We build industrial robots and want to offer sheet-metal shops a robot arm with a vacuum gripper that takes sheets off a stack and lays them on a line.
Today two people lift each sheet by hand, and the line waits for them.

1. Volume: 300 a year. No part may need tooling that this volume can't pay back within a year.
2. Make cost: at most 25,000 dollars, without the control cabinet.
3. Payload: 130 kg at the tool face, gripper included. Sheets weigh up to 75 kg and measure 1.2 to 2.5 m by 500 to 600 mm. One gripper must lift them all.
4. Stacks: centres 1.5 to 2.3 m from the robot's centre, top sheet 0.1 to 1.4 m above the floor, long side across the reach.
5. Stations stand on all sides, so there may be no dead sector.
6. Sheets must be tilted up to 20° in any direction, for sloping conveyors.
7. Rate: four sheets a minute, with half a turn between stack and line.
8. Tool face to ISO 9409-1-125-6-M10, so that customers can fit other grippers.
9. Bolted footprint within 1.5 × 1.5 m. Total mass at most 2,000 kg. The hall crane lifts 1,400 kg.
10. Supply: 380 V three-phase, 8 kW, and air at 6 bar. The cabinet is ours; its power and signal cables end in two heavy-duty plugs, size 24B.
11. Safety to ISO 10218-1. If control is lost at full speed and load, the three main axes must still stop close to the ends of their range, and only cheap parts may need renewal. People must be able to free the arm without drive power.
12. Surroundings: metal dust and oil mist.

---

## The farthest sheet sets the links

The cup lips lie 541 mm from the wrist centre. The worst sheet is 2.3 m out, 1.4 m up and tilted 20° so that the wrist moves outward. The wrist then stands at a radius of 2,485 mm and a height of 1,908 mm.

The shoulder is 300 mm off the turning axis and 950 mm up, so the distance is √(2,185² + 958²) = 2,386 mm. Links of 1,220 and 1,310 mm give 2,530. Without the 340 mm pedestal the same point is 2,541 mm away and out of reach. A welded pedestal costs less than longer links, which would load the three main drives more.

## Main choices

| Choice | Alternative | Why it loses |
|---|---|---|
| Six axes in series | Four-axis linked palletiser | Keeps the tool level; can't tilt the sheet |
| Gas spring at J2 | Larger drive | 9.2 kN m of weight is 1.8 times the 5.1 rated |
| | Counterweight | 5.5 kN m at 0.6 m takes 930 kg; the total passes 2,000 kg |
| Trailing stop at J1 | Fixed stop | A 40 mm pin and 30 mm nose at radius 284 block 14° |
| Sand-cast links | Welded boxes | Jigs and welding hours on every robot |

## Holding the shoulder up

Arm and load ask an estimated 7.5 kN m of J2 at 45° and 9.2 at 90°. A nitrogen spring pushes on a pin 110 mm from the axis: at 90°, 50 kN × 0.110 m = 5.5 kN m. The drive is left with at most 4.1 kN m from −20° to +93°. The cost aim favours this, because J1 and J2 can then share one motor.

The spring acts about 160 mm beside the J2 bearings, which adds up to 8 kN m of tilt. That, not torque, sets the reducer's size. With J1's peak torque the tilt reaches an estimated 14.2 kN m, against 15 allowed.

## What each drive must give

| Axis | Need | Motor × ratio × efficiency | Rated / peak, N m |
|---|---|---|---|
| J1 | swing about 2,900 kg m² | 24 × 172, capped by the reducer | 3,100 / 7,800 |
| J2 | 4.1 kN m | 24 × 250 × 0.85 | 5,100 / 12,000 |
| J3 | 130 × 9.81 × 1.84 = 2.3 kN m, plus about 1.0 for forearm and wrist | 21.5 × 236 × 0.85 | 4,300 / 10,700 |
| J4 | 130 × 9.81 × 0.54 = 690 N m, plus about 40 for the wrist | 9.6 × 105 × 0.83 | 830 / 2,400 |
| J5 | the same | 9.6 × 102 × 0.83 | 810 / 2,400 |
| J6 | turn sheet and beam, about 54 kg m² | 3.2 × 141 × 0.83 | 370 / 1,000 |

All reducers are bought cycloidal units whose main bearings carry the next link. Where a peak is below what the motor could give, the reducer's own limit sets it. J4 has tapered rollers, since a hard start tilts it with an estimated 3.8 kN m, against 4.4 allowed.

## A full turn that still ends

A pin under the swivel pushes a slider along a rod in the base. The slider moves 40 mm each way, so the pin gets one degree past 360° before the slider meets an aluminium sleeve. The sleeve folds 39 mm at 75 kN and takes 2.9 kJ, against an estimated 2.6. J2 and J3 have capped sleeves on lugs. They take 2.7 kJ against 1.8, and 1.4 against 0.8. A crash costs lengths of tube, M6 screws and O-rings.

## Materials and processes at 300 a year

| Pieces | Material | Process and what it asks |
|---|---|---|
| Base, swivel, lower arm, elbow housing, wrist body | ductile iron | Sand cast round cores, milled; 1.5° draft, 4 mm stock |
| Forearm | aluminium A356 | Sand cast; iron would weigh 2.6 times as much out on J3 |
| Pedestal | S235 | Flame- and laser-cut, welded; top milled afterwards |
| Gears and pinions | 16MnCr5 | Turned, hobbed, case-hardened, ground |
| Pins, stop caps, slider rod | 42CrMo4 | Turned, hardened |
| Tool flange, J4 output flange, cable tubes | C45 | Turned |
| Covers, guards, cable brackets | DC01 | Laser-cut, bent where needed |
| Beam | aluminium 6063 | Sawn from slotted profile |
| Gripper plate, stem brackets | aluminium 6061 | Laser-cut |

The lower arm's front wall thickens toward the fork and meets it in 30 mm coves, because it carries J1's torque there.

## Wires and air through turning joints

J1 and J4 have hollow reducers. The harness hangs in a loop in the pedestal, with 530 mm along J1 to twist in. Wires and air pass through J4 into a five-turn coil that winds up and down. The main air hose lies in a floor loop outside the base.

## One beam for long and short sheets

Twenty-four 60 mm cups stand in three rows over 2,229 × 474 mm. Rated at 140 N each, they hold 3,360 N, against 736 N for 75 kg. Each of two ejectors serves one half of the beam. Both are needed, since a long sheet held only at one end would peel off. If an ejector fails, its non-return valve holds the vacuum for a while and its vacuum switch warns the controller. A torn hose would still drop the sheet, so each ejector must serve every other cup along the whole beam; either then holds a long sheet with 1,680 N. A short one of 75 kg has only 840 N against its 736 and can still fall in a swing, so a fence must keep people clear. A 1.2 m sheet covers twelve cups; check valves shut the others.

## Building and servicing

1. Weld, mill and anchor the pedestal.
2. Build swivel, J1 reducer and base as one turntable and bolt it on.
3. Add the lower arm with its reducer, then the balancer, uncharged.
4. Add the elbow, then the empty forearm. Ten of its fourteen root screws are reached directly, four through slots in the hull.
5. Add wrist and gripper, lay the harness, tighten the J5 belt, close the covers.

Seven covered keys at the base free the brakes. An axis opens only while the enabling key is held too. The keys need the cabinet's 24 V, but no drive power. A battery must back up that 24 V, or a power cut would leave a trapped person held. With any of J2 to J5 freed, the arm or the gripper can drop, so both must be slung first, and a warning plate by the keys must say so.

## Check against the brief

1. Volume: payback not shown. The parts take patterns, jigs and cutting programs, no dies, but quotes for these must be spread over 300 robots.
2. Cost: not costed. Shared motors, sand castings and cut sheet serve it, but all parts must be priced against the 25,000 dollars before release.
3. Payload: met by the drives over the stated stacks; a gripper of about 40 kg and a 75 kg sheet make 115 kg. Grip during fast swings is to be tested. J1's peak pushes the sheet sideways with 75 × 7.8 / 2.9 × 2.3 = 460 N, and at 77°/s, or 1.34 rad/s, the sheet pulls outward with 75 × 1.34² × 2.3 = 310 N. On oily metal, at a friction of 0.2, twelve cups hold only (1,680 − 736) × 0.2 = 190 N, so the controller must lower both acceleration and speed to suit. A 500 mm sheet reaches only 13 mm past the outer cups, so stacks must be aligned to that.
4. Stacks: met; 2,386 of 2,530 mm at the worst point, where J5 stands at 108° of its 120°. Close in and low, J5 is nearly straight, so sideways tilts are slow there.
5. All sides: met, 360°.
6. Tilt: met by the joints, 20°, but missed by the grip on oily metal: a 75 kg sheet pulls down the slope with 736 × sin 20° = 252 N, and twelve cups hold (1,680 − 736 × cos 20°) × 0.2 = 198 N. Cups made for oily sheets are needed, and a pull test must show their friction to be well above 0.2 × 252 / 198 = 0.25.
7. Rate: to be tested. Half a turn takes about 180 / 77 + 0.5 = 2.8 s empty. With a heavy, oily sheet, at 40°/s and with a ramp of 1 s, it takes 180 / 40 + 1 = 5.5 s, so both ways use 8.3 of the 15 s.
8. Tool face: met, with six M10 on 125 mm, an 80 mm H7 pilot and a 10 mm dowel.
9. Footprint: met, 1,280 × 1,240 mm. Mass: met, about 1,600 kg, of which the arm, as the heaviest lift, is about 1,100.
10. Voltage, air and plugs: met, with 400 V class motors, a 6 bar hose and two 24B sockets. Power: to be tested. J1 alone could draw 7,800 × 1.34 = 10.5 kW for a moment, so the controller must limit peaks.
11. Safety: missed until the limit switches, the battery and the warning plate are in, and then to be tested. The sleeve forces are calculated and need crush tests. They assume that the stop circuit has cut the drives: on J1, a motor still pushing at its peak would add 7.8 kN m × 39 / 284 = 1.1 kJ, and the sleeve has only 0.3 to spare. J1, J2 and J3 therefore need limit switches just past their range that cut the drives without the controller within 0.02 s, in which J1's motor adds only 7.8 × 1.34 × 0.02 = 0.2 kJ. That leaves 0.1 kJ on an estimate, so the swing energy must be worked out from weighed parts, and J1's top speed lowered if the sleeve can't take it. J1's switch must tell 361° from 1°, where the swivel stands alike. A crash also loads the neighbouring reducer: J2's stop tilts J1's with about 125 × 0.27 = 34 kN m, against 20.5 rated, and J1's stop can put up to 75 × 0.284 = 21 kN m into J2's, which with the spring's 8 makes 29, against 15 rated. Their shock limits must be confirmed; if they fall short, softer and longer sleeves are needed, and castings with room for them, above all a wider tower on the base. On J2 and J3 the M6 screw through the cap is struck as the sleeve folds and may add about 20 kN. Only the controller limits the wrist axes.
12. Dust and oil: to be tested; gear rooms and motor shafts are sealed, and the belt cover and connector plate have gaskets.

Trade-offs and open points:
- With full load stretched out backward, J2 needs 5.3 kN m, 4% over its rating. No stack asks for this pose, and the controller must bar it.
- J2's tilt reserve is 5%, on an estimate, and so not proven. The tilt must be recalculated with the final masses before release, and J1's peak torque cut if it comes out too high.
- The large pilot seats are milled in circles and must be gauged to H7.
- The floor hose may bend tightly near its clip on the swivel and must be watched for snags. The harness loops at J3, J4 and J5 flex hard. Hose and loops need a flexing test before release, and more length if they fail it.
- The first swivel casting should be sectioned at its thick places.
- Cut and milled edges need deburring by hand before coating.

The model that follows has none of these changes yet. The hoses, cups, limit switches, slower swing, battery and warning plate hold up its release; the sleeves do so only if the reducers need them.

design.py (build123d, millimetres) builds the pieces and their assembly, and ends with product, the parts list, where each made piece names the folder of its shop programs. Its other words: bodies: what moves as one, the first standing still; joins: how the copies of a body hold; joints: a tree, each at 0 in the pose drawn; loops: pins that close a linkage; couples: gears, screws, belts and cables; followers: pushed along until they touch; springs: their two ends; order: each copy with the way it comes from, and how far; show: about six seconds of the product at work; stands: false if it is held, hung or bolted down; mounted: what a wall, door or bench holds; pushed: stays until it is moved on; yearly: how many are made in a year; spec: the ratings, loads, sizes and flows of such a product; drives: what moves each axis; tools: tool points with their payload; harnesses: wires and cables with their ends, holds and runs, cut to length. Part 1 of 5:

FILE: design.py
"""Six-axis sheet-handling robot, 130 kg, on a welded pedestal, with a suction beam of 24 cups."""

import functools
import math
from collections import namedtuple

from build123d import *


X, Y, Z, ORIGIN = Vector(1, 0, 0), Vector(0, 1, 0), Vector(0, 0, 1), Vector(0, 0, 0)
CUT = Mode.SUBTRACT

# ---------------------------------------------------------------- axes
# Each link has its own frame: x forward, y along the J2, J3 and J5 axes.
SHOULDER = Vector(300, 0, 950)  # J2, in the swivel
ARM_LENGTH = 1220  # J2 to J3
FOREARM_OFFSET = 160  # J3 to the J4 axis
FOREARM_LENGTH = 1300  # J3 to the wrist centre, along J4
ELBOW, ROLL, WRIST = Z * ARM_LENGTH, Z * FOREARM_OFFSET, X * FOREARM_LENGTH
POSE = {"J1": 126, "J2": 27.5, "J3": 20, "J4": 15.5, "J5": 37, "J6": 23}
LIMITS = {"J1": (0, 360), "J2": (-60, 93), "J3": (-110, 80), "J4": (-360, 360), "J5": (-120, 120), "J6": (-360, 360)}
OVERRUN = 1  # degrees from the controller's limits of J2 and J3 to their stops

GROUND = Location()
SWIVEL = Rot(0, 0, POSE["J1"])
ARM = SWIVEL * Pos(SHOULDER) * Rot(0, POSE["J2"], 0)
HOUSING = ARM * Pos(ELBOW) * Rot(0, POSE["J3"], 0)
FOREARM = HOUSING * Pos(ROLL) * Rot(POSE["J4"], 0, 0)
HAND = FOREARM * Pos(WRIST) * Rot(0, POSE["J5"], 0)
FLANGE = HAND * Rot(POSE["J6"], 0, 0)
TOOL = FLANGE * Rot(0, -90, 0)  # x along the beam, z toward the wrist centre

# ---------------------------------------------------------------- threads and fits
PITCH = {3: 0.5, 4: 0.7, 5: 0.8, 6: 1, 8: 1.25, 10: 1.5, 12: 1.75, 16: 2, 18: 1, 20: 2.5, 13.16: 1.337, 15.2: 1.411, 16.66: 1.337}
TAP_DRILL = {3: 2.5, 4: 3.3, 5: 4.2, 6: 5, 8: 6.8, 10: 8.5, 12: 10.2, 16: 14, 18: 17, 20: 17.5, 13.16: 11.8, 15.2: 14, 16.66: 15.25}
CLEARANCE = {3: 3.4, 4: 4.5, 5: 5.5, 6: 6.6, 8: 9, 10: 11, 12: 13.5, 16: 17.5, 20: 22}  # ISO 273 medium
HEAD = {3: 5.5, 4: 7, 5: 8.5, 6: 10, 8: 13, 10: 16, 12: 18, 16: 24, 20: 30}  # ISO 4762
HEX_KEY = {3: 2.5, 4: 3, 5: 4, 6: 5, 8: 6, 10: 8, 12: 10, 16: 14, 20: 17}
G14, G38, PG9 = 13.16, 16.66, 15.2  # pipe threads 1/4 and 3/8, conduit thread Pg 9
PLAY = 0.05  # off the diameter of a pilot, spigot or pin; its seat is H7
PRESS = 0.02  # of a bearing's inner ring on its ground k5 seat
LEAD_IN = 1
STOCK = 4  # on the machined faces of castings
DRAFT = math.tan(math.radians(1.5))

# ---------------------------------------------------------------- bought drives
Motor = namedtuple("Motor", "square pilot pilot_h pcd screw flange notch frame brake cap_d cap shaft shaft_l key rotor")
MAIN_MOTOR = Motor(square=180, pilot=114.3, pilot_h=5, pcd=200, screw=12, flange=20, notch=32, frame=215, brake=75,
                   cap_d=105, cap=45, shaft=35, shaft_l=79, key=(10, 3), rotor=96)
ARM_MOTOR = Motor(square=130, pilot=110, pilot_h=5, pcd=145, screw=8, flange=14, notch=23, frame=180, brake=60,
                  cap_d=90, cap=42, shaft=22, shaft_l=55, key=(6, 2.5), rotor=68)
HAND_MOTOR = Motor(square=80, pilot=70, pilot_h=5, pcd=90, screw=6, flange=10, notch=15, frame=140, brake=52,
                   cap_d=78, cap=48, shaft=19, shaft_l=45, key=(6, 2.5), rotor=42)
ELBOW_MOTOR = MAIN_MOTOR._replace(frame=160)

Reducer = namedtuple("Reducer", "od body carrier length case flange pcd count screw bore bearing out_screw out_rings dowels")
evenly = lambda count, start=0: tuple(start + 360 * k / count for k in range(count))
grouped = lambda count, step, start: tuple(a + step * (k - (count - 1) / 2) for a in evenly(3, start) for k in range(count))
J3_GROUPS = 30  # angle of the first of the three screw groups in the elbow's recess
REDUCER = {
    "J1": Reducer(od=440, body=380, carrier=340, length=135, case=(15, 130), flange=(65, 100), pcd=412, count=24, screw=12,
                  bore=138, bearing=(330, 348, 16), out_screw=16, out_rings=((280, evenly(18)),), dowels=(16, 220, (90,))),
    "J2": Reducer(od=395, body=345, carrier=315, length=140, case=(11, 95), flange=(28, 55), pcd=370, count=24, screw=12,
                  bore=56, bearing=(303, 325, 20), out_screw=16, out_rings=((265, grouped(6, 14, 60)),), dowels=(16, 265, (120,))),
    "J3": Reducer(od=325, body=276, carrier=256, length=120, case=(12, 124), flange=(90, 115), pcd=300, count=24, screw=12,
                  bore=56, bearing=(246, 264, 15), out_screw=12, out_rings=((228, grouped(7, 12.5, J3_GROUPS)), (176, grouped(4, 15, J3_GROUPS))),
                  dowels=(12, 190, evenly(3, J3_GROUPS - 60))),
    "J4": Reducer(od=250, body=204, carrier=180, length=85, case=(8, 80), flange=(23, 45), pcd=228, count=16, screw=10,
                  bore=78, bearing=(166, 194, 16), out_screw=10, out_rings=((145, evenly(12)),), dowels=(8, 145, (15,))),
    "J5": Reducer(od=208, body=170, carrier=150, length=70, case=(8, 73), flange=(33, 53), pcd=190, count=16, screw=8,
                  bore=32, bearing=(140, 158, 8), out_screw=10, out_rings=((116, grouped(4, 22, 60)),), dowels=(8, 116, (120,))),
    "J6": Reducer(od=165, body=134, carrier=118, length=64, case=(7, 65), flange=(22, 40), pcd=150, count=16, screw=6,
                  bore=32, bearing=(111, 126, 8), out_screw=8, out_rings=((100, evenly(6, 13) + evenly(6, -13)),), dowels=(8, 100, (210,))),
}
GEAR_BACKLASH = 0.15
J1_MODULE, J1_PINION_TEETH, J1_GEAR_TEETH = 2.5, 24, 116
WRIST_MODULE, WRIST_PINION_TEETH, J4_GEAR_TEETH = 2, 28, 80
BELT_PITCH, BELT_TEETH, BELT_WIDTH, PULLEY_TEETH = 8, 100, 20, 30  # HTD 800-8M-20
BELT_CENTRES = (BELT_TEETH - PULLEY_TEETH) * BELT_PITCH / 2
END_WASHERS = {6: (6.4, 26, 3), 8: (8.4, 30, 4), 12: (13, 25, 5)}  # bore, outside, thickness
J1_BEARING, J4_BEARING, PINION_BEARING = (120, 150, 16), (70, 90, 10), (55, 80, 13)  # 6824, 6814 and 6911
J1_SEAL, J4_SEAL, J5_SEAL = (110, 130, 12), (60, 75, 8), (30, 42, 7)

# ---------------------------------------------------------------- pedestal and base
FLOOR_PLATE = (1280, 1240, 30)
ANCHOR_GRID = (1180, 1140)
FOOT_X, FOOT_Y, FOOT_WAIST, FOOT_PAD, FOOT_TOP = 355, 318, 298, 180, 380
PEDESTAL_TOP, PEDESTAL_PLATE, PEDESTAL_WALL, PEDESTAL_LEAN = 340, (2 * FOOT_X, 2 * FOOT_Y, 27), 12, 6
PEDESTAL_STOCK = 3  # milled off the top after welding
FOOT_BOLTS = [Vector(sx * x, sy * y, FOOT_TOP) for sx in (1, -1) for sy in (1, -1) for x, y in ((305, 205), (232, 268))]
EYEBOLTS = (600, 524)  # four M20 holes in the foot; a DIN 580 eyebolt bears 860 kg at 45 degrees
BASE_TOP, BASE_R, BASE_FLARE_R, BASE_WALL = 600, 250, 292, 18
BASE_DECK = (480, 515)
NOSE_Y, NOSE_TOP, INDEX_X, INDEX_Y, INDEX_TOP = 164, 480, -329, 150, 588
BOX_BACK, BOX_FACE, BOX_Y, BOX_TOP = BASE_R + 4, 356, 165, 575  # connector box
BOX_WINDOW = (140, 395, 550)  # half width, sill, lintel
J1_FACE = 510  # output face of the J1 reducer
J1_DRAIN, J1_SUMP, SUMP_D = Vector(0, BASE_R + 4, 496), Vector(0, 68, J1_FACE), 10  # a passage in the deck, from under the reducer's bore
# The end stops of J1, J2 and J3 are lengths of aluminium tube, which fold up under a nearly even force and are renewed after a crash.
# Outside diameter, wall and length; J1's gives 39 mm under 75 kN (2.9 kJ), and J2's 22 mm under 125 kN (2.7 kJ)
J1_SLEEVE, J2_SLEEVE, J3_SLEEVE = (45, 3, 56), (50, 4, 36), (48, 3, 30)
# J1 turns all round, so its stop trails: a pin under the swivel's tail pushes a slider along a rod in the base's tower, and a degree past
# each limit the slider meets a sleeve. Stretched out at full speed and load, arm and rotor bring 2.6 kJ; the rod then bears 900 MPa
# and the slider's nose 210. Only that nose stands out of the tower
SLIDER, SLIDER_AT, SLIDER_GAP = (56, 54, 60), Vector(-284, 0, 561), 2  # length, height and thickness; middle; room under it
SLIDER_NOSE_W, SLIDER_NOSE_TOP, SLIDER_RELIEF, SLIDER_ROD, SLEEVE_RING_CORD = 30, 617, 13, (30, 287), 5
DOG_PIN, DOG_FACE, DOG_DEPTH, DOG_BOSS_D = (40, 100), 622, 69, 76
SLIDER_TRAVEL = (DOG_PIN[0] + SLIDER_NOSE_W) / 2 + 5  # each way
SLIDER_POCKET = SLIDER[0] + 2 * (SLIDER_TRAVEL + J1_SLEEVE[2])

# ---------------------------------------------------------------- swivel
TABLE_R, TABLE_NECK_R, TABLE_RIM, TABLE_TOP = 298, 262, 628, 712
TABLE_FACE = J1_FACE + REDUCER["J1"].flange[1]
GEAR_ROOM_R, GEAR_ROOM_TOP, TUBE_BOSS_TOP = 172, 690, 726
J1_MOTOR_AT = Vector((J1_PINION_TEETH + J1_GEAR_TEETH) * J1_MODULE / 2, 0, 850).rotate(Axis.Z, -86)
PINION_BEARING_Z, PINION_SEAT = 705, (702, 722)  # the bearing floats in its seat
SOLID_SECTOR = (-104, -36)  # of the table's hollow rim: it walls the pinion's room, and carries melt from a riser to the J1 motor's block
TOWER_R, TOWER_Y, TOWER_REAR = 215, (-60, 40), 78
# The tower's toe is a box that spreads to four times its width, and two ribs carry its walls through the hollow rim to the J1 flange. At full reach and load
# it bears 60 MPa, and 40 more or less with J1's peak torque
TOE_ROWS = [  # z, rear, front, motor side, arm side, corner radius
    (664, 100, 278, -160, 140, 88), (720, 125, 358, -90, 70, 46), (755, 140, 404, -57, 37, 26), (795, 150, 440, -48, 28, 20)]
TOE_RIBS, TOE_RIB_T = (-50, 30), 24
TOE_ROOM = [(204, 676), (270, 676), (276, 696, 10), (348, 735, 6), (255, 738, 100), (164, 783, 8), (154, 716, 12), (204, 716, 10)]
J2_FACE, J2_MOTOR_FACE = 55, -120
CHEEK_Y, TUB_REAR, TUB_TOP, TUB_WALL, RIB_Y = (219, 243), -230, 940, 18, -78
CHEEK = [(105, 690), (105, 790, 12), (-75, TUB_TOP, 230), (TUB_REAR + 10, TUB_TOP), (TUB_REAR + 10, 690, 20)]
CHEEK_WINDOW = (-125, 35, 730, 790, 22)  # for the harness
GUARD_CLAMP, GUARD_FOOT, GUARD_H = Vector(54, CHEEK_Y[1] + 2, 762), Vector(-150, CHEEK_Y[1] + 2, 762), 59
GUARD_CLIP, GUARD_CLIP_ANGLE = Vector(208, 23), -90  # from the guard's foot; the air hose leaves it downward
CLAMP_L, CLAMP_W, CLAMP_H, CLAMP_SCREWS, STRAP_T = 76, 30, 21, 62, 1.5
PACK_D, PACK_H = 40.5, 27  # bore of a clamp, which squeezes the conduit by 0.8, and the height of its middle
AIR_HOSE_D, CLIP_AT, CLIP_EYE = 10, Vector(0, CLAMP_SCREWS / 2, CLAMP_H + STRAP_T), Vector(0, 12, 6)
UNION_D, UNION_L, UNION_AT = 17, 40, Vector(12, 15, 9)
FOOT_WALL, FOOT_WINDOW = (TOWER_REAR + 3, 104), (-54, -14, 750, 825, 19)  # for the cables of the J1 and J2 motors
TUBE_CLAMP = Vector(-22, -34, 770)  # holds the harness over the J1 tube; its screws are reached through the cheek's window
BALANCER_Y, CRANK = 160, 110
BALANCER_REAR = Vector(-290, BALANCER_Y, 840)
BRACKET_W, BRACKET_GAP, BRACKET_H, BRACKET_NOSE, BRACKET_FOOT, BRACKET_SCREWS = 60, 46, 196, 46, 26, 152
PIN_D, REAR_PIN_SEAT = 40, 34
# Past each limit of J2, the lower arm's stop pin meets the steel cap of a sleeve on a lug of the tower. At full speed, reach and load, arm and rotor
# bring 1.5 kJ and unbalanced weight 0.3 more; the sleeve gives 15 mm, with 320 MPa in the pin and 160 in its seat. Pin and front lug
STOP_AT, STOP_PIN_D, STOP_FACE, STOP_DEPTH, STOP_BOSS_D = Vector(22, 0, 275), 60, 60, 100, 92
STOP_LUG_Y, STOP_CAP, STOP_CAP_SPIGOT = (-24, TOWER_Y[1]), 8, 3
LUG_CORE_D, LUG_CORE_AT = 26, Vector(492, 0, 812)  # takes the hot spot out of the front lug's root
REAR_STOP, FRONT_STOP = (SHOULDER + STOP_AT.rotate(Axis.Y, limit + side * OVERRUN) + Vector(0, sum(STOP_LUG_Y) / 2, -STOP_PIN_D / 2 - STOP_CAP - J2_SLEEVE[2])
                         for limit, side in zip(LIMITS["J2"], (-1, 1)))

# ---------------------------------------------------------------- lower arm
ARM_PARTING, ARM_WALL = 150, 13
# The front inner corner is rounder, and leaves the J4 drum room while J3's stop is crushed
ARM_ROWS = [  # z, rear, front, inner side, outer side, and the radii of the rear inner, both outer and the front inner corner
    (0, -187, 187, 53, 300, 16, 18, 16), (152, -176, 191, 54, 301, 18, 26, 18), (305, -150, 187, 58, 301, 22, 35, 25),
    (458, -118, 170, 66, 297, 28, 42, 42), (610, -102, 151, 74, 289, 33, 45, 60), (762, -104, 130, 78, 276, 35, 45, 68),
    (915, -124, 122, 79, 258, 32, 42, 56), (1068, -147, 135, 78, 238, 27, 32, 35), (ARM_LENGTH, -155, 155, 77, 222, 22, 22, 22)]
DISC_R, DISC_Y = 191, (48, 100)
EAR_R, EAR_Y, EYE_W = 80, (250, 305), 60
EAR_BOSS_D, EAR_BOSS_FACE = 84, 2 * BALANCER_Y - DISC_Y[1]  # keeps the balancer close to the J2 bearings
FORK = [(-260, -260), (260, -260), (260, 40), (168, 40, 10), (160, 140, 60), (-20, 245, 150), (-260, 245)]
# The front wall carries J1's torque from the hull into disc and ear, so it thickens toward them and meets them in coves
FORK_COVE, FRONT_WALL = 30, [(152, 60), (152, 150, 200), (180, 330), (260, 330), (260, 60)]
EAR_EDGE = [(60, -260), (48, 20), (22, 195, 70), (-120, 228, 40), (-260, 228), (-260, -260)]
NOTCH_TOP = 335
BOSS_R, BOSS_Y, RECESS_R, RECESS_FLOOR = 161, (72, 230), 142, 180
J3_FACE = 132
J3_RECESS_PLAY = 0.5  # the recess only guides the carrier in; three diamond dowels centre and clock it
LUG_ANGLE, LUG_R, LUG_W, LUG_Y = -24, 208, 44, (112, 216)
# Past each limit of J3, the steel cap of a sleeve on a lug of the elbow housing meets a dog on the front of the arm's boss
J3_DOG_R, J3_DOG_W, J3_DOG_Y, J3_LUG_Y, J3_GUSSET_Y = (150, 228), 50, (24, 190), (-22, 70), (-20, 16)
J3_STOP_AT, J3_STOP_L = Vector(202, 46, 0), J3_SLEEVE[2] + STOP_CAP
J3_LUG = [(J3_DOG_R[0], 0), (J3_DOG_R[1], 0), (J3_DOG_R[1], 37), (90, 52)]  # out along the dog, and back from the sleeve's seat
J3_GUSSET = [(224, 12), (158, -70), (130, 12)]  # likewise; it ties the lug to the ring, beside the dog's path
ARM_PADS = [Vector(18, 305, 330), Vector(2, 266, 955)]  # each carries two harness clamps
CLAMP_STEP = 90
CORE_HOLE_D, CORE_HOLE_AT = 70, Vector(5, 76, 850)
SIDE_PAD, REAR_PAD = Vector(120, 305, 205), Vector(-114, ARM_PARTING, 540)

# ---------------------------------------------------------------- elbow housing
RING_R, J3_MOTOR_FACE = 171, -32
RING_FACE = J3_FACE - REDUCER["J3"].flange[1]
J4_FACE, DRUM_REAR, DRUM_R, DRUM_RIM_R, DRUM_FLOOR = 455, 300, 118, 132, 326
DRUM_FACE = J4_FACE - REDUCER["J4"].flange[1]
J4_MOTOR_AT = ROLL + Vector(DRUM_REAR, -(WRIST_PINION_TEETH + J4_GEAR_TEETH) * WRIST_MODULE / 2, 0)
WEB_Y = (-27, 13)
WEB = [(-95, 130), (130, 322, 170), (290, 322, 60), (385, 270), (385, 50), (305, -25, 60), (75, -145)]
WEB_WINDOW = [(135, 130, 25), (300, 103, 12), (300, 288, 25), (150, 288, 80), (65, 205, 25)]
ELBOW_CLAMP, DRUM_SIDE = Vector(262, 93, 222), 134
MOTOR_TIE, J4_TIE = Vector(308, -182, FOREARM_OFFSET), Vector(290, 43, FOREARM_OFFSET)

# ---------------------------------------------------------------- forearm
ROOT_FACE, ROOT_FLANGE, ROOT_R, ROOT_PCD, ROOT_PILOT = 480, 18, 128, 230, 170
FOREARM_WALL, ROOT_NECK_R = 10, 100
CHANNEL_X, CHANNEL_H = 850, 86  # from here on the forearm is open and its walls are thicker; inner half height
FOREARM_ROWS = [  # x, drive side, open side, half height, corner radius on the drive side and on the open side
    (492, -96, 96, 96, 94, 94), (593, -102, 94, 97, 92, 93), (694, -138, 82, 100, 72, 85), (795, -176, 73, 102, 48, 72),
    (896, -193, 70, 104, 34, 62), (997, -203, 68, 105, 25, 55), (1098, -210, 66, 107, 19, 50), (1199, -213, 64, 108, 16, 50),
    (FOREARM_LENGTH, -214, 62, 109, 15, 50)]
J5_FACE, J5_BOSS_R, J5_BOSS_BACK = -92, 112, -217
J5_SEAT = J5_FACE - REDUCER["J5"].flange[1]
MOUTH = [(880, 130), (885, 62, 30), (1180, J5_SEAT + STOCK, 15), (1440, J5_SEAT + STOCK), (1440, 130)]
J5_MOTOR_AT = Vector(FOREARM_LENGTH - BELT_CENTRES, -152, 0)
BELT_FLOOR, BELT_RIM, BELT_ROOM = -181, -220, (64, 52)  # half height of the room at motor and reducer
# The J5 motor slides with its nut plate, which an eccentric pushes back to tighten the belt
NUT_PLATE, MOTOR_SLIDE, HUB_PASSAGE, ECCENTRIC, ECCENTRIC_THROW = (118, 8), 2, 56, (32, 6), 4
FOREARM_LUGS = [(Vector(913, -22, -116), Y), (Vector(1008, -82, -117), X)]
TOOL_SOCKET_AT, TOOL_SOCKET_L = Vector(545, -104, 0), (14, 26)  # how far it stands out and in
AIR_PORT_AT, AIR_PORT_L, AIR_PORT_THREAD = Vector(TOOL_SOCKET_AT.X, 0, 100), (18, 22), 18  # likewise

# ---------------------------------------------------------------- wrist
WRIST_DISC_R, WRIST_DISC_Y, WRIST_RIM_Y = 103, (-97, -59), -55
J5_GRIP, J5_WASHER = 18, (10.5, 18, 1.6)  # of the output screws, in milled counterbores under the cap
J6_FACE, J6_HOUSING_R, J6_FLOOR = 245, 98, 111
J6_SEAT = J6_FACE - REDUCER["J6"].flange[1]
J6_MOTOR_AT = Vector(90, WRIST_PINION_TEETH * WRIST_MODULE, 0)
TORQUE_PAD = Vector(192, 0, J6_HOUSING_R - 3)
FLANGE_FACE, FLANGE_D, FLANGE_PCD, FLANGE_PILOT = 265, 160, 125, 80  # ISO 9409-1-125-6-M10, pilot H7

# ---------------------------------------------------------------- balancer
# The whole tube holds gas, on both sides of a ported piston, so only the rod displaces it: 1.29 l at the longest, 1.0 l at the shortest
GAS_TUBE_D, GAS_COLLAR_D, GAS_BORE, GAS_ROD_D, GAS_NECK, GAS_ENDS = 94, 110, 80, 50, (45, 125), 60
GAS_TUBE_END, GAS_LENGTHS = 400, (572, 718)  # from the front eye to the gland's end; shortest and longest between the eyes

# ---------------------------------------------------------------- connector plate and boards
GASKET_T, GASKET, PANEL_T, COVER_T = 6, 4, 4, 3  # the foam gaskets as cut, and as squeezed down to their spacers
GASKET_SPACERS = {5: (5.3, 8, GASKET), 6: (6.4, 10, GASKET)}
PANEL_AT = Vector(BOX_FACE + GASKET, 0, 0)
SOCKET_AT, SOCKET_CUTOUT, SOCKET_SCREWS = [(72, 428), (-72, 428)], (108, 35), (130, 32)  # heavy-duty housing, size 24B
ENCODER_BOARD, ENCODER_BOARD_AT = (160, 76), (-54, 506)
BRAKE_BOARD, BRAKE_BOARD_AT = (106, 76), (81, 506)
BOARD_T, BOARD_EDGE, STANDOFF_H = 1.6, 5, 8
BUTTON_HOLE, SWITCH_H = 6, 5
BUTTONS = [(14 * (k - 3), 27 if k % 2 else 11) for k in range(7)]  # one for each brake, and the enabling key that must be held with it
ENCODER_SOCKETS, ENCODER_TRUNK_AT = {joint: (22 * (k - 2.5), -22) for k, joint in enumerate(POSE)}, (0, -2)
CELLS = [(-38, 22), (38, 22)]
BRAKE_SOCKETS = [(21, -31), (-7, -31)]  # from the controller, to the brakes
encoder_nets = lambda joint: ["+5V", "GND", "VBAT", "GND", f"{joint}_A", f"{joint}_B", "SCREEN"]
ENCODER_TRUNK_NETS = ["+5V", *[f"{joint}_A" for joint in POSE], "SCREEN", "GND", *[f"{joint}_B" for joint in POSE], "SCREEN"]
BRAKE_AMPS = dict(zip(POSE, (0.8, 0.8, 0.8, 0.6, 0.6, 0.4)))
BRAKE_INPUT_NETS = ["+24V", "J6_OPEN", "J4_OPEN", "J2_OPEN", "GND", "J5_OPEN", "J3_OPEN", "J1_OPEN"]
BRAKE_OUTPUT_NETS = [f"{joint}_BRAKE" for joint in reversed(POSE)] + ["GND"] * len(POSE)

# ---------------------------------------------------------------- gripper, in the tool's frame
FEED_D, FEED_RING_D, FEED_RING = 150, 180, (273, 320)
PLATE_TOP, PLATE_T, PLATE_L = -365, 15, 390
PROFILE_W, PROFILE_H, SLOT_W, SLOT_LIP, SLOT_DEPTH = 45, 60, 10, 4.5, 13  # slot 10 of the 45 series
RAIL_L, RAIL_Y, STEM_OUT = 2120, 160, 47
RAIL_Z = PLATE_TOP - PLATE_T - PROFILE_H / 2
RAIL_UNDER = RAIL_Z - PROFILE_H / 2
CROSS_L = 2 * RAIL_Y - PROFILE_W
HALF_STATIONS = (170, 445, 720, (RAIL_L - PROFILE_W) / 2)
STATIONS = [side * x for side in (-1, 1) for x in HALF_STATIONS]
STEM_BRACKET_T, SLOT_NUT_SCREWS = 5, 24
STEM_TOP, STEM_FOOT, CUP_D, CUP_H = 76, -48, 60, 30  # from the underside of the stem bracket
STEM_GUIDE, STEM_SPRING, STEM_STROKE, FEELER_STROKE = (-7, 26), 30, 20, 35
CUP_SEAT = STEM_FOOT - 12  # under the check valve
TEE_H, TEE_L = 15, 40
END_PLATE, END_PLATE_Y = (66, 54, 5), -102
EJECTOR, EJECTOR_X = (24, 110, 40), 96
MANIFOLD, MANIFOLD_X, GALLERY_H, FITTING_L = (30, 170, 30), 130, 11, 19
PORT_H = 22  # of the air outlets and ejectors, above the plate
COIL_D, COIL_R, COIL_PITCH, COIL_TURNS, COIL_AT = 6, 24, 10, 5, Vector(40, -158, 32)
HUB, HUB_AT = (34, 30, 140), Vector(0, 145, PLATE_TOP)


# ================================================================ sketches and features
def spot(axis, h, u=0, v=0):
    """The point at h along X, Y or Z; u and v are its two other coordinates in their order."""
    return Vector(h, u, v) if axis.X else Vector(u, h, v) if axis.Y else Vector(u, v, h)


def across(axis, at=ORIGIN, x_dir=None):
    """The place at a point whose z is the axis."""
    return Plane(at, x_dir=x_dir or (Y if abs(axis.X) > 0.5 else X), z_dir=axis).location


def ring(axis, centre, pcd, angles):
    return [centre + spot(axis, 0, pcd / 2 * math.cos(math.radians(a)), pcd / 2 * math.sin(math.radians(a))) for a in angles]


def pair(at, along, apart):
    return [at + along * s * apart / 2 for s in (1, -1)]


def oblong(u0, u1, v0, v1, r=0):
    return [(u0, v0, r), (u1, v0, r), (u1, v1, r), (u0, v1, r)]


def centred(w, h, r=0, u=0, v=0):
    return oblong(u - w / 2, u + w / 2, v - h / 2, v + h / 2, r)


def outline(corners, place):
    """A face from corners (u, v) or (u, v, radius); place turns u and v into a point."""
    points, runs = [place(*c[:2]) for c in corners], []
    for k, (corner, p) in enumerate(zip(corners, points)):
        if len(corner) < 3 or not corner[2]:
            runs.append([p])
            continue
        back, on = (points[k - 1] - p).normalized(), (points[(k + 1) % len(points)] - p).normalized()
        half, r = math.acos(back.dot(on)) / 2, corner[2]
        runs.append([p + back * r / math.tan(half), p + (back + on).normalized() * (r / math.sin(half) - r), p + on * r / math.tan(half)])
    edges = []
    for run, following in zip(runs, runs[1:] + runs[:1]):
        if len(run) == 3:
            edges.append(Edge.make_three_point_arc(*run))
        if (following[0] - run[-1]).length > 1e-6:
            edges.append(Edge.make_line(run[-1], following[0]))
    return Face(Wire(edges))


def sketch(corners, axis, h):
    return outline(corners, lambda u, v: spot(axis, h, u, v))


def inset(corners, by):
    """The corners moved inward."""
    points = [Vector(*c[:2]) for c in corners]
    hand = math.copysign(1, sum(a.cross(b).Z for a, b in zip(points, points[1:] + points[:1])))
    moved = []
    for k, (corner, p) in enumerate(zip(corners, points)):
        a, b = (p - points[k - 1]).normalized(), (points[(k + 1) % len(points)] - p).normalized()
        q = p + Z.cross(a + b) * hand * by / (1 + a.dot(b))
        r = corner[2] if len(corner) > 2 else 0
        moved.append((q.X, q.Y, r and max(r - by * math.copysign(1, a.cross(b).Z * hand), 1)))
    return moved


def slab(corners, axis, start, end, edge=0, mode=Mode.ADD):
    """Extrudes an outline along X, Y or Z; edge rounds both rims."""
    with BuildPart(mode=Mode.PRIVATE) as feature:
        extrude(sketch(corners, axis, start), amount=end - start, dir=axis)
        if edge:
            rims = feature.edges().group_by(Axis(ORIGIN, axis))
            fillet(rims[0] + rims[-1], edge)
    add(feature.part, mode=mode)


def drafted(corners, axis, root, tip, edge=0, mode=Mode.ADD):
    """A boss that has this outline at its tip and widens by the draft toward its root; edge rounds the tip."""
    with BuildPart(mode=Mode.PRIVATE) as feature:
        loft([sketch(inset(corners, -DRAFT * abs(tip - root)), axis, root), sketch(corners, axis, tip)], ruled=True)
        if edge:
            fillet(feature.edges().group_by(Axis(ORIGIN, axis * (tip - root)))[-1], edge)
    add(feature.part, mode=mode)


def spin(profile, axis=Z, centre=ORIGIN, mode=Mode.ADD):
    """Revolves corners (r, h) or (r, h, radius) about X, Y or Z through the centre."""
    revolve(outline(profile, lambda r, h: centre + spot(axis, h, r)), Axis(centre, axis), mode=mode)


def rod(d, axis, start, end, centre=ORIGIN, mode=Mode.ADD):
    spin(oblong(0, d / 2, start, end), axis, centre, mode)


def blend(radius):
    """Rounds the inside corners that the last feature has made."""
    fillet(edges(Select.NEW), radius)


def hull_section(low, high, under, over, parting, radii):
    """Corners of a link's section, widest at its parting: low to high across, under to over along the pull."""
    a, b = DRAFT * (parting - under), DRAFT * (over - parting)
    return [(high, parting), (high - b, over, radii[0]), (low + b, over, radii[1]),
            (low, parting), (low + a, under, radii[2]), (high - a, under, radii[3])]


# Machined features. The axis points out of the metal, and the points lie on the finished face.
Facing = namedtuple("Facing", "name axis at size inner high", defaults=(0, STOCK))  # size: a diameter, or corners round at
Seat = namedtuple("Seat", "name axis at d depth cored lead fit", defaults=(0, LEAD_IN, False))  # cored: the hole that is there before; fit: finished to H7
BackFace = namedtuple("BackFace", "name axis at size inner")  # the far side of a flange, from its rim in to a neck
Drilled = namedtuple("Drilled", "name axis points d depth")
Sunk = namedtuple("Sunk", "name axis points d depth")  # counterbores and spot faces
Tapped = namedtuple("Tapped", "name axis points d depth through", defaults=(False,))
Reamed = namedtuple("Reamed", "name axis points d depth")


def drill_depth(cut):
    """How deep the tap drill goes under a thread."""
    return cut.through or cut.depth + 3 * PITCH[cut.d]


def cut_profile(cut):
    """Half the section of a round feature, from its mouth down."""
    if isinstance(cut, Facing):
        return oblong(0, cut.size / 2, 0, cut.high + 1)
    if isinstance(cut, BackFace):
        return oblong(cut.inner / 2, cut.size / 2 + 1, -2 * STOCK, 0)
    r = cut.d / 2
    if isinstance(cut, Seat):
        wall = [(r + cut.lead + 0.5, 0.5), (r, -cut.lead), (r, -cut.depth)] if cut.lead else [(r, 0.5), (r, -cut.depth)]
    elif isinstance(cut, Tapped) and drill_depth(cut) > cut.depth:
        core = TAP_DRILL[cut.d] / 2
        wall = [(r, 1), (r, -cut.depth), (core, -cut.depth), (core, -drill_depth(cut))]
    else:
        wall = [(r, 1), (r, -cut.depth)]
    drill_point = 0.3 * cut.d * (isinstance(cut, Reamed) and cut.d > 25)  # those of small drills are left out
    return [(0, wall[0][1]), *wall, (0, wall[-1][1] - drill_point)]


def machine(cuts):
    """Takes the machined features out of the part that is being built."""
    tools = []
    for cut in cuts:
        if isinstance(cut, Facing) and isinstance(cut.size, list):
            extrude(outline(cut.size, lambda u, v: cut.at + spot(cut.axis, 0, u, v)), amount=cut.high + 1, dir=cut.axis, mode=CUT)
        else:
            tool = Solid.revolve(outline(cut_profile(cut), lambda r, h: Vector(r, 0, h)), 360, Axis.Z)
            tools += [across(cut.axis, p) * tool for p in getattr(cut, "points", None) or [cut.at]]
    if tools:
        add(tools, mode=CUT)


def casting(skin, cores, cuts):
    with BuildPart() as part:
        add(skin)
        for core in cores:
            add(core, mode=CUT)
        machine(cuts)
    return part.part


# ================================================================ castings: outer bodies and cores
BOX_FRAME = oblong(-BOX_Y, BOX_Y, FOOT_TOP - 10, BOX_TOP, 8)


@functools.cache
def base_skin():
    sole = PEDESTAL_TOP - STOCK
    quarter = [(FOOT_X, FOOT_Y, 75), (FOOT_PAD + 12, FOOT_Y, 15), (FOOT_PAD - 12, FOOT_WAIST, 15)]
    half = quarter + [(-x, y, r) for x, y, r in reversed(quarter)]
    with BuildPart() as skin:
        drafted(half + [(-x, -y, r) for x, y, r in half], Z, sole, FOOT_TOP, edge=6)
        spin([(0, sole), (BASE_FLARE_R + 2, sole), (BASE_FLARE_R, 412, 12), (BASE_R + 3, 485, 80), (BASE_R, BASE_TOP, 6), (0, BASE_TOP)])
        blend(10)
        drafted(oblong(-FOOT_X + 12, -150, -NOSE_Y, NOSE_Y, 14), Z, sole, NOSE_TOP, edge=4)
        blend(6)
        drafted(oblong(INDEX_X, -150, -INDEX_Y, INDEX_Y, 12), Z, NOSE_TOP - 20, INDEX_TOP, edge=6)
        blend(6)
        drafted(oblong(150, BOX_FACE - 10, -BOX_Y + 8, BOX_Y - 8, 8), Z, sole, BOX_TOP - 8, edge=5)
        blend(10)
        slab(BOX_FRAME, X, BOX_FACE - 22, BOX_FACE)
    return skin.part


@functools.cache
def base_cores():
    inner, (half, sill, lintel) = BASE_R - BASE_WALL, BOX_WINDOW
    with BuildPart() as room:
        spin([(0, PEDESTAL_TOP - 20), (BASE_FLARE_R - BASE_WALL, PEDESTAL_TOP - 20), (BASE_FLARE_R - BASE_WALL - 2, 405, 10),
              (inner, BASE_DECK[0], 12), (175, BASE_DECK[0]), (170, BASE_DECK[0] - STOCK), (52, BASE_DECK[0] - STOCK),
              (52, BASE_DECK[1]), (inner - 4, BASE_DECK[1], 10), (inner - 2, BASE_TOP + 20), (0, BASE_TOP + 20)])
        slab(oblong(-FOOT_X + 28, -200, -NOSE_Y + 30, NOSE_Y - 30, 12), Z, PEDESTAL_TOP - 20, NOSE_TOP - 16, edge=6)
        slab(oblong(INDEX_X + 14, -BASE_R - 2, -INDEX_Y + 24, INDEX_Y - 24, 10), Z, NOSE_TOP - 40, SLIDER_AT.Z - 43, edge=6)
        slab(oblong(-half, half, sill, lintel, 14), X, BOX_BACK, BOX_FACE + 30, edge=6)
        slab(oblong(-half + 25, half - 25, PEDESTAL_TOP + 22, BASE_DECK[0] - 10, 14), X, 180, BOX_FACE - 22, edge=6)
    return [room.part]


@functools.cache
def swivel_skin():
    sole, lug_x, lug_top, side = TABLE_FACE - STOCK, TOWER_REAR, REAR_STOP.Z - 2, BALANCER_Y - BRACKET_GAP / 2 - BRACKET_W
    with BuildPart() as skin:
        spin([(0, sole), (TABLE_NECK_R, sole), (TABLE_NECK_R + 1, TABLE_RIM - 3, 5), (TABLE_R, TABLE_RIM, 8), (TABLE_R - 3, TABLE_TOP, 16),
              (92, TABLE_TOP, 6), (84, TUBE_BOSS_TOP, 4), (0, TUBE_BOSS_TOP)])
        spin([(0, DOG_FACE - STOCK), (DOG_BOSS_D / 2, DOG_FACE - STOCK, 3), (DOG_BOSS_D / 2 - 2, TABLE_TOP - 4, 10), (0, TABLE_TOP - 4)], Z, X * SLIDER_AT.X)
        spin([(0, J2_MOTOR_FACE - STOCK), (148, J2_MOTOR_FACE - STOCK, 6), (169, TOWER_Y[0] - 32, 14), (170, TOWER_Y[0], 3),
              (TOWER_R, TOWER_Y[0], 14), (TOWER_R - 1, TOWER_Y[1], 6), (0, TOWER_Y[1])], Y, SHOULDER)
        slab([(lug_x, 700), (250, 700), (SHOULDER.X, SHOULDER.Z), (150, lug_top), (lug_x, lug_top, 10)], Y, TOWER_Y[1] - 48, TOWER_Y[1] - 5, edge=7)
        loft([sketch(oblong(*sides), Z, z) for z, *sides in TOE_ROWS])
        slab([(430, 930), (FRONT_STOP.X - 60, 930), (FRONT_STOP.X - 46, FRONT_STOP.Z, 20), (FRONT_STOP.X + 28, FRONT_STOP.Z, 2),
              (FRONT_STOP.X + 28, FRONT_STOP.Z - 26, 8), (FRONT_STOP.X - 55, FRONT_STOP.Z - 56, 200), (380, FRONT_STOP.Z - 80)], Y, TOWER_Y[0] + 10, TOWER_Y[1] - 2)
        slab([(108, 700), (97, TUB_TOP, 8), (-165, TUB_TOP, 8), (-165, 700)], Y, RIB_Y, RIB_Y + TUB_WALL, edge=5)
        blend(6)
        slab([(100, 900), (100, 1010, 8), (lug_x + 2, 1010, 8), (50, TUB_TOP - 2, 70), (-10, TUB_TOP - 2, 8), (-10, 900, 8)], Y, RIB_Y + 14, RIB_Y + 32, edge=3)
        slab([(RIB_Y + 6, 700), (10, 700), (10, lug_top - 2), (TOWER_Y[0] + 4, lug_top - 2, 8)], X, *FOOT_WALL, edge=3)
        slab([(170, REAR_STOP.Z), (REAR_STOP.X - 29, REAR_STOP.Z, 3), (REAR_STOP.X - 29, REAR_STOP.Z - 36, 20), (lug_x + 10, 915), (170, 915)], Y, STOP_LUG_Y[0], TOWER_Y[1] - 2)
        slab(centred(CLAMP_L + 4, CLAMP_W + 4, 6, TUBE_CLAMP.X, TUBE_CLAMP.Z), Y, RIB_Y + 8, TUBE_CLAMP.Y)
        blend(3)
        slab([(-162, RIB_Y + 2, 6), (-140, RIB_Y + 2), (TUB_REAR + 36, side + 20), (TUB_REAR + 14, side + 20)], Z, 700, TUB_TOP - 2, edge=4)
        blend(3)
        slab(CHEEK, Y, *CHEEK_Y, edge=6)
        blend(10)
        slab(oblong(side - 4, CHEEK_Y[1] + 2, 686, TUB_TOP + 4, 10), X, TUB_REAR + 1, TUB_REAR + 42, edge=3)
        slab(oblong(side, CHEEK_Y[1] - 2, BALANCER_REAR.Z - BRACKET_H / 2, TUB_TOP, 6), X, TUB_REAR - STOCK, TUB_REAR + 10)
        blend(3)
        for at in (GUARD_CLAMP, GUARD_FOOT):
            slab(centred(34, CLAMP_L, 6, at.X, at.Z), Y, CHEEK_Y[1] - 8, at.Y + STOCK)
            blend(3)
        drafted(centred(MAIN_MOTOR.square + 2, MAIN_MOTOR.square + 2, 26, J1_MOTOR_AT.X, J1_MOTOR_AT.Y), Z, 680, J1_MOTOR_AT.Z + STOCK, edge=3)
        slab(centred(150, 150, 10, 6, 712), Y, -TABLE_R - 1, -TABLE_R + 40, edge=3)  # pad of the grease plug
        blend(6)
    return skin.part


@functools.cache
def swivel_cores():
    j1, j2, well = REDUCER["J1"], REDUCER["J2"], Vector(J1_MOTOR_AT.X, J1_MOTOR_AT.Y, 0)
    spigot, seat, bore = J1_FACE + j1.case[1] - 2, J2_FACE - j2.flange[1] + STOCK, PINION_BEARING[1] / 2 - STOCK
    with BuildPart() as gear_room:
        spin([(0, TABLE_FACE - 30), (j1.body / 2 - STOCK, TABLE_FACE - 30), (j1.body / 2 - STOCK, spigot + 8), (GEAR_ROOM_R, spigot + 22),
              (GEAR_ROOM_R, GEAR_ROOM_TOP, 10), (96, GEAR_ROOM_TOP), (92, GEAR_ROOM_TOP - STOCK), (52, GEAR_ROOM_TOP - STOCK),
              (52, TUBE_BOSS_TOP + 10), (0, TUBE_BOSS_TOP + 10)])
        spin([(0, 648), (40, 648, 6), (40, GEAR_ROOM_TOP + 2), (bore, PINION_SEAT[0] - 6), (bore, PINION_SEAT[1] - STOCK), (74, PINION_SEAT[1] + 34, 15),
              (74, J1_MOTOR_AT.Z - 28, 15), (52, J1_MOTOR_AT.Z - 6, 5), (52, J1_MOTOR_AT.Z + 20), (0, J1_MOTOR_AT.Z + 20)], Z, well)
    with BuildPart() as reducer_room:
        spin([(0, TOWER_Y[1] + 20), (j2.od / 2 - 2, TOWER_Y[1] + 20), (j2.od / 2 - 2, seat), (j2.body / 2 - STOCK, seat),
              (j2.body / 2 - STOCK, J2_FACE - j2.case[1] + 2), (153, J2_FACE - j2.case[1] + 2), (152, J2_FACE - j2.length - 4, 3),
              (52, J2_FACE - j2.length - 4), (52, J2_MOTOR_FACE - 20), (0, J2_MOTOR_FACE - 20)], Y, SHOULDER)
    with BuildPart() as windows:
        slab(oblong(*CHEEK_WINDOW), Y, CHEEK_Y[0] - 10, CHEEK_Y[1] + 10)
        slab(centred(52, 200, 24, BALANCER_Y, BALANCER_REAR.Z + 66), X, TUB_REAR - 20, TUB_REAR + 60)
        slab(oblong(*FOOT_WINDOW), X, TOWER_REAR, 110)
        rod(LUG_CORE_D, Y, TOWER_Y[0] - 10, TOWER_Y[1] + 10, LUG_CORE_AT)
        spin([(0, TABLE_FACE - 20), (DOG_PIN[0] / 2 - STOCK, TABLE_FACE - 20), (DOG_PIN[0] / 2 - STOCK, DOG_FACE + DOG_DEPTH - STOCK, 6), (0, DOG_FACE + DOG_DEPTH - STOCK)],
             Z, X * SLIDER_AT.X)
    with BuildPart() as relief:  # lightens the rim from below
        spin([(226, TABLE_FACE - 20), (248, TABLE_FACE - 20), (248, 640, 6), (281, 645, 8), (279, 694, 10), (244, 694, 10), (242, 650, 8), (226, 632, 8)])
        revolve(outline([(238, 636), (256, 660), (256, 692), (196, 692, 8), (200, 660, 8)], lambda r, h: Vector(r, 0, h).rotate(Axis.Z, SOLID_SECTOR[1])),
                Axis.Z, 360 + SOLID_SECTOR[0] - SOLID_SECTOR[1])
        for y in TOE_RIBS:
            slab(oblong(GEAR_ROOM_R, TABLE_R, y - TOE_RIB_T / 2, y + TOE_RIB_T / 2), Z, TABLE_FACE + 6, TABLE_TOP, mode=CUT)
        slab(TOE_ROOM, Y, TOE_RIBS[0] + TOE_RIB_T / 2 + 2, TOE_RIBS[1] - TOE_RIB_T / 2 - 2, edge=5)
        rod(DOG_BOSS_D - 8, Z, TABLE_RIM, TABLE_TOP, X * SLIDER_AT.X, CUT)
    return [gear_room.part, reducer_room.part, windows.part, relief.part]


def arm_sections(wall=0):
    return [sketch(hull_section(x0 + wall, x1 - wall, y0 + wall, y1 - wall, ARM_PARTING, [r - wall for r in (r1, r1, r0, r2)]), Z, z)
            for z, x0, x1, y0, y1, r0, r1, r2 in ARM_ROWS]

@functools.cache
def arm_skin():
    lug = [Vector(x, 0, z).rotate(Axis.Y, LUG_ANGLE) + ELBOW
           for x, z in ((-LUG_W * 0.7, 145), (LUG_W * 0.7, 145), (LUG_W / 2, LUG_R), (-LUG_W / 2, LUG_R))]
    with BuildPart() as skin:
        loft(arm_sections())
        spin([(0, DISC_Y[0]), (DISC_R - 2, DISC_Y[0], 6), (DISC_R + 1, ARM_PARTING), (0, ARM_PARTING + 10)], Y)
        spin([(0, ARM_PARTING + 20), (EAR_R + 3, ARM_PARTING + 20), (EAR_R - 1, EAR_Y[1], 14), (0, EAR_Y[1])], Y, X * CRANK)
        spin([(0, BOSS_Y[0]), (BOSS_R - 1, BOSS_Y[0], 7), (BOSS_R + 1, ARM_PARTING), (BOSS_R - 1, BOSS_Y[1], 8), (0, BOSS_Y[1])], Y, ELBOW)
        blend(10)
        for tip in LUG_Y:
            drafted([(p.X, p.Z, 10) for p in lug], Y, ARM_PARTING, tip, edge=6)
        for tip in J3_DOG_Y:
            drafted(inset(oblong(*J3_DOG_R, ARM_LENGTH - J3_DOG_W / 2, ARM_LENGTH + J3_DOG_W / 2, 8), DRAFT * abs(tip - ARM_PARTING)), Y, ARM_PARTING, tip, edge=3)
        for pad in ARM_PADS:
            drafted(centred(CLAMP_L + 8, CLAMP_STEP + 38, 10, pad.X, pad.Z), Y, pad.Y - 26, pad.Y + STOCK)
            blend(10)
        spin([(0, CORE_HOLE_AT.Y - STOCK), (46, CORE_HOLE_AT.Y - STOCK), (52, CORE_HOLE_AT.Y + 8), (0, CORE_HOLE_AT.Y + 8)], Y, CORE_HOLE_AT - Y * CORE_HOLE_AT.Y)
        blend(10)
        for tip in (ARM_PARTING - 18, ARM_PARTING + 18):
            drafted(oblong(REAR_PAD.X, REAR_PAD.X + 16, REAR_PAD.Z - 42, REAR_PAD.Z + 42, 5), Y, ARM_PARTING, tip, edge=3)
        drafted(centred(42, 78, 10, SIDE_PAD.X, SIDE_PAD.Z), Y, SIDE_PAD.Y - 14, SIDE_PAD.Y + STOCK)
        blend(6)
    return skin.part


@functools.cache
def arm_cores():
    stop_floor, stop_core = STOP_FACE + STOP_DEPTH, STOP_PIN_D / 2 - STOCK
    stop_boss = [(0, 0), (STOP_BOSS_D / 2, 0), (STOP_BOSS_D / 2, stop_floor + 10, 10), (0, stop_floor + 10)]
    with BuildPart() as room:
        loft(arm_sections(ARM_WALL))
        rod(2 * BOSS_R, Y, 0, 400, ELBOW, CUT)
        spin(stop_boss, Y, STOP_AT, CUT)
        slab([(0, -10), (400, -10), (400, 330), (EAR_Y[0] + 45, 300, 40), (EAR_Y[0] - 6, 235), (EAR_Y[0] - 6, 100), (DISC_Y[1] + 6, 100),
              (DISC_Y[1] + 6, 225), (60, 345), (0, 345)], X, -300, 300, mode=CUT)
        slab(FRONT_WALL, Y, 0, 400, mode=CUT)
        spin([(0, 40), (CORE_HOLE_D / 2 - 6, 40), (CORE_HOLE_D / 2 - 3, 110), (0, 110)], Y, CORE_HOLE_AT - Y * CORE_HOLE_AT.Y)
    with BuildPart() as fork:  # the balancer swings in here
        slab(FORK, Y, DISC_Y[1], EAR_Y[0], edge=FORK_COVE)
        slab(EAR_EDGE, Y, EAR_Y[0] - 20, EAR_Y[1] + 20)
        slab([(DISC_Y[1], 200), (EAR_Y[0], 200), (EAR_Y[0], NOTCH_TOP, 60), (DISC_Y[1], NOTCH_TOP, 60)], X, -260, -60)
        spin([(0, EAR_BOSS_FACE), (EAR_BOSS_D / 2, EAR_BOSS_FACE, 4), (EAR_BOSS_D / 2 + 6, EAR_Y[0] + 5), (0, EAR_Y[0] + 5)], Y, X * CRANK, CUT)
        rod(PIN_D - 2 * STOCK, Y, EAR_BOSS_FACE - 10, EAR_Y[1] + 20, X * CRANK)
        spin(stop_boss, Y, STOP_AT, CUT)
        spin([(0, DISC_Y[0]), (stop_core, DISC_Y[0]), (stop_core, stop_floor + 1, 4), (0, stop_floor + 1)], Y, STOP_AT)
    with BuildPart() as recesses:
        spin([(0, RECESS_FLOOR + STOCK), (RECESS_R - 3, RECESS_FLOOR + STOCK, 6), (RECESS_R + 1, BOSS_Y[1] - 3, 6),
              (RECESS_R + 19, BOSS_Y[1] + 16), (0, BOSS_Y[1] + 16)], Y, ELBOW)
        spin([(0, J3_FACE - 6), (RECESS_R + 1, J3_FACE - 6, 5), (RECESS_R + 4, BOSS_Y[0] - 2), (BOSS_R + 5, BOSS_Y[0] - 2, 5),
              (BOSS_R + 7, J3_DOG_Y[0] - 5), (0, J3_DOG_Y[0] - 5)], Y, ELBOW)
    return [room.part, fork.part, recesses.part]


def j3_stop(side, x, y, off):
    """A point of the elbow housing that lies so far off one side of the arm's dog when J3 has run up to it."""
    half = J3_DOG_W / 2 - DRAFT * (ARM_PARTING - y)
    return Vector(x, y, side * (half + off)).rotate(Axis.Y, -LIMITS["J3"][side > 0] - side * OVERRUN)


@functools.cache
def housing_skin():
    rear = DRUM_REAR - STOCK
    with BuildPart() as stop_lugs:
        for side in (1, -1):
            for profile, tips in ((J3_LUG, J3_LUG_Y), (J3_GUSSET, J3_GUSSET_Y)):
                corners = [j3_stop(side, x, 0, J3_STOP_L + back) for x, back in profile]
                for tip in tips:
                    drafted(inset([(p.X, p.Z, 6) for p in corners], DRAFT * abs(tip)), Y, 0, tip, edge=2)
        spin([(0, RING_FACE + STOCK), (RING_R + 5, RING_FACE + STOCK, 3), (RING_R + 7, J3_LUG_Y[1] + 5), (0, J3_LUG_Y[1] + 5)], Y, mode=CUT)
    with BuildPart() as skin:
        for side in WEB_Y:
            drafted(inset(WEB, DRAFT * abs(side)), Y, 0, side, edge=9)
        for side in (-40, 40):
            loft([sketch(WEB_WINDOW, Y, 0), sketch(inset(WEB_WINDOW, -4), Y, side)], ruled=True, mode=CUT)
        spin([(0, J3_MOTOR_FACE - STOCK), (128, J3_MOTOR_FACE - STOCK), (134, J3_MOTOR_FACE + 1), (RING_R - 1, J3_MOTOR_FACE + 1, 12),
              (RING_R, 0), (RING_R - 1, RING_FACE + STOCK, 3), (0, RING_FACE + STOCK)], Y)
        blend(10)
        spin([(0, rear), (DRUM_R - 10, rear, 20), (DRUM_R - 4, 368, 12), (DRUM_RIM_R, 380, 6), (DRUM_RIM_R, DRUM_FACE + STOCK, 3),
              (0, DRUM_FACE + STOCK)], X, ROLL)
        blend(6)
        slab(centred(ARM_MOTOR.square + 1, ARM_MOTOR.square + 1, 14, J4_MOTOR_AT.Y, J4_MOTOR_AT.Z), X, rear, DRUM_FLOOR, edge=3)
        blend(10)
        slab(centred(20, 26, 4, MOTOR_TIE.X + 3, MOTOR_TIE.Z), Y, MOTOR_TIE.Y, MOTOR_TIE.Y + 13)
        blend(3)
        spin([(0, DRUM_REAR), (54, DRUM_REAR), (50, 384, 14), (0, 384)], X, ROLL + Y * J4_MOTOR_AT.Y)
        blend(10)
        slab(oblong(ELBOW_CLAMP.X - 24, 340, ELBOW_CLAMP.Y - 44, DRUM_SIDE, 10), Z, ELBOW_CLAMP.Z - 26, ELBOW_CLAMP.Z, edge=3)
        blend(10)
        slab([(304, 60), (304, DRUM_SIDE, 10), (386, DRUM_SIDE, 6), (386, 60)], Z, ROLL.Z - 12, ROLL.Z + 12, edge=4)
        blend(10)
        slab([(304, 60), (304, DRUM_SIDE, 10), (350, DRUM_SIDE, 20), (386, 105), (386, 60)], Z, ROLL.Z - 46, ROLL.Z - 28, edge=4)
        blend(6)
        slab([(185, 0), (310, 74, 10), (384, 74), (384, 0)], Z, 56, 76, edge=5)
        blend(6)
        add(stop_lugs.part)
        spin([(0, 0), (9, 0, 2), (10, 12), (0, 12)], X, J4_TIE)
    return skin.part


@functools.cache
def housing_cores():
    with BuildPart() as gear_room:
        spin([(0, DRUM_REAR - 10), (27, DRUM_REAR - 10), (27, DRUM_FLOOR + STOCK), (54, DRUM_FLOOR + STOCK), (57, DRUM_FLOOR - 2),
              (92, DRUM_FLOOR - 2, 8), (REDUCER["J4"].body / 2 - STOCK, 372), (REDUCER["J4"].body / 2 - STOCK, DRUM_FACE + 20),
              (0, DRUM_FACE + 20)], X, ROLL)
        spin([(0, DRUM_REAR - 10), (36, DRUM_REAR - 10), (36, 371, 6), (0, 371)], X, ROLL + Y * J4_MOTOR_AT.Y)
    with BuildPart() as reducer_room:
        wall = REDUCER["J3"].body / 2 - STOCK
        spin([(0, RING_FACE + 20), (wall, RING_FACE + 20), (wall, 4), (52, 4), (52, J3_MOTOR_FACE - 20), (0, J3_MOTOR_FACE - 20)], Y)
    return [gear_room.part, reducer_room.part]


def forearm_sections(wall=0):
    return [sketch(hull_section(y0 + wall, y1 - wall, wall - h, h - wall, 0, [r - wall for r in (r1, r0, r0, r1)]), X, x)
            for x, y0, y1, h, r0, r1 in FOREARM_ROWS]


def belt_room(grow=0):
    """Outline of the belt's room, in the forearm's x and z."""
    (big, small), x0, x1 = BELT_ROOM, J5_MOTOR_AT.X, FOREARM_LENGTH
    upper = [(x0 - big - 2 * MOTOR_SLIDE, big, 12), (x0 + big, big, 60), (x1 + small, small - 4, 40)]
    return inset(upper + [(x, -z, r) for x, z, r in reversed(upper)], -grow)


@functools.cache
def forearm_skin():
    front = ROOT_FACE + ROOT_FLANGE
    with BuildPart() as skin:
        loft(forearm_sections())
        spin([(0, ROOT_FACE - STOCK), (ROOT_R, ROOT_FACE - STOCK), (ROOT_R, front + 3, 2), (ROOT_NECK_R - 1, front + 3, 3), (90, front + 24), (0, front + 24)], X)
        spin([(0, J5_BOSS_BACK), (J5_BOSS_R, J5_BOSS_BACK, 15), (J5_BOSS_R, J5_SEAT + 20), (0, J5_SEAT + 20)], Y, WRIST)
        drafted(belt_room(14), Y, BELT_FLOOR, BELT_RIM)
        for at, along in FOREARM_LUGS:
            drafted(centred(20 + 42 * along.X, 20 + 42 * along.Y, 8, at.X, at.Y), Z, at.Z + 20, at.Z, edge=2)
        spin([(0, 0), (13, 0, 2), (18, 10), (0, 10)], Y, TOOL_SOCKET_AT)
        spin([(0, 0), (14, 0, 2), (19, -9), (0, -9)], Z, AIR_PORT_AT)
        spin([(0, 0), (21, 0, 8), (40, -11), (0, -11)], Z, GROMMETS[0][1])
    return skin.part


@functools.cache
def forearm_cores():
    pad = J5_MOTOR_AT.Y + STOCK
    with BuildPart() as room:
        loft(forearm_sections(FOREARM_WALL))
        slab([(800, -260), (874, pad - 6, 50), (J5_MOTOR_AT.X - 74, pad - 6), (J5_MOTOR_AT.X - 68, pad), (J5_MOTOR_AT.X + 68, pad),
              (J5_MOTOR_AT.X + 74, pad - 6), (1160, pad - 6, 20), (1200, J5_SEAT + 25), (1400, J5_SEAT + 25), (1400, -260)], Z, -150, 150, mode=CUT)
        for side in (1, -1):
            slab([(CHANNEL_X - 150, side * 110), (CHANNEL_X, side * CHANNEL_H), (1400, side * CHANNEL_H), (1400, side * 110)], Y, -260, 130, mode=CUT)
        rod(ROOT_PILOT - 2 * STOCK - 10, X, ROOT_FACE - 30, ROOT_FACE + 30)
    with BuildPart() as mouth:
        slab(MOUTH, Z, -135, 135)
        rod(REDUCER["J5"].body - 2 * STOCK, Y, J5_FACE - REDUCER["J5"].case[1] + 2, J5_SEAT + 20, WRIST)
    with BuildPart() as belt:
        slab(belt_room(), Y, BELT_RIM - 30, BELT_FLOOR, edge=4)
        rod(HUB_PASSAGE, Y, BELT_FLOOR - 10, pad + 10, X * J5_MOTOR_AT.X)
    with BuildPart() as slots:
        for z in DRIVER_SLOTS:
            slab(oblong(*DRIVER_SLOT_X, z - DRIVER_SLOT_W / 2, z + DRIVER_SLOT_W / 2, DRIVER_SLOT_W / 2), Y, -160, -30)
    return [room.part, mouth.part, belt.part, slots.part]


@functools.cache
def wrist_skin():
    (back, front), top = WRIST_DISC_Y, J6_MOTOR_AT.X - STOCK
    with BuildPart() as skin:
        spin([(0, back - STOCK), (WRIST_DISC_R - 14, back - STOCK), (WRIST_DISC_R, back + 4, 6), (WRIST_DISC_R - 1, WRIST_RIM_Y, 6),
              (WRIST_DISC_R - 15, WRIST_RIM_Y, 4), (WRIST_DISC_R - 19, front), (0, front)], Y)
        spin([(0, top + 6), (J6_HOUSING_R - 8, top + 6, 16), (J6_HOUSING_R - 8, 168, 10), (J6_HOUSING_R, 180, 6),
              (J6_HOUSING_R, J6_SEAT + STOCK, 3), (0, J6_SEAT + STOCK)], X)
        blend(10)
        slab(centred(HAND_MOTOR.square + 8, HAND_MOTOR.square + 8, 16, J6_MOTOR_AT.Y), X, top, 184, edge=3)
        blend(10)
        slab([(30, -92), (174, -56, 20), (174, 56, 20), (30, 92)], Y, back + 3, front - 9, edge=8)
        blend(6)
        for side in (1, -1):
            slab([(52, -85), (52, front - 2), (86, WRIST_RIM_Y, 30), (104, -5), (160, -30, 15), (105, -85)], Z, *sorted((side * 68, side * 84)), edge=4)
        slab(oblong(160, J6_FACE, -40, 40), Z, TORQUE_PAD.Z, J6_HOUSING_R + 1, mode=CUT)
    return skin.part


@functools.cache
def wrist_cores():
    with BuildPart() as gear_room:
        spin([(0, J6_FLOOR - 7), (16, J6_FLOOR - 7), (24, J6_FLOOR), (72, J6_FLOOR, 10), (72, 165, 8), (REDUCER["J6"].body / 2 - STOCK, 176),
              (REDUCER["J6"].body / 2 - STOCK, J6_SEAT + 20), (0, J6_SEAT + 20)], X)
        spin([(0, J6_MOTOR_AT.X - 20), (32.5, J6_MOTOR_AT.X - 20), (32.5, 152, 6), (0, 152)], X, Y * J6_MOTOR_AT.Y)
    return [gear_room.part]
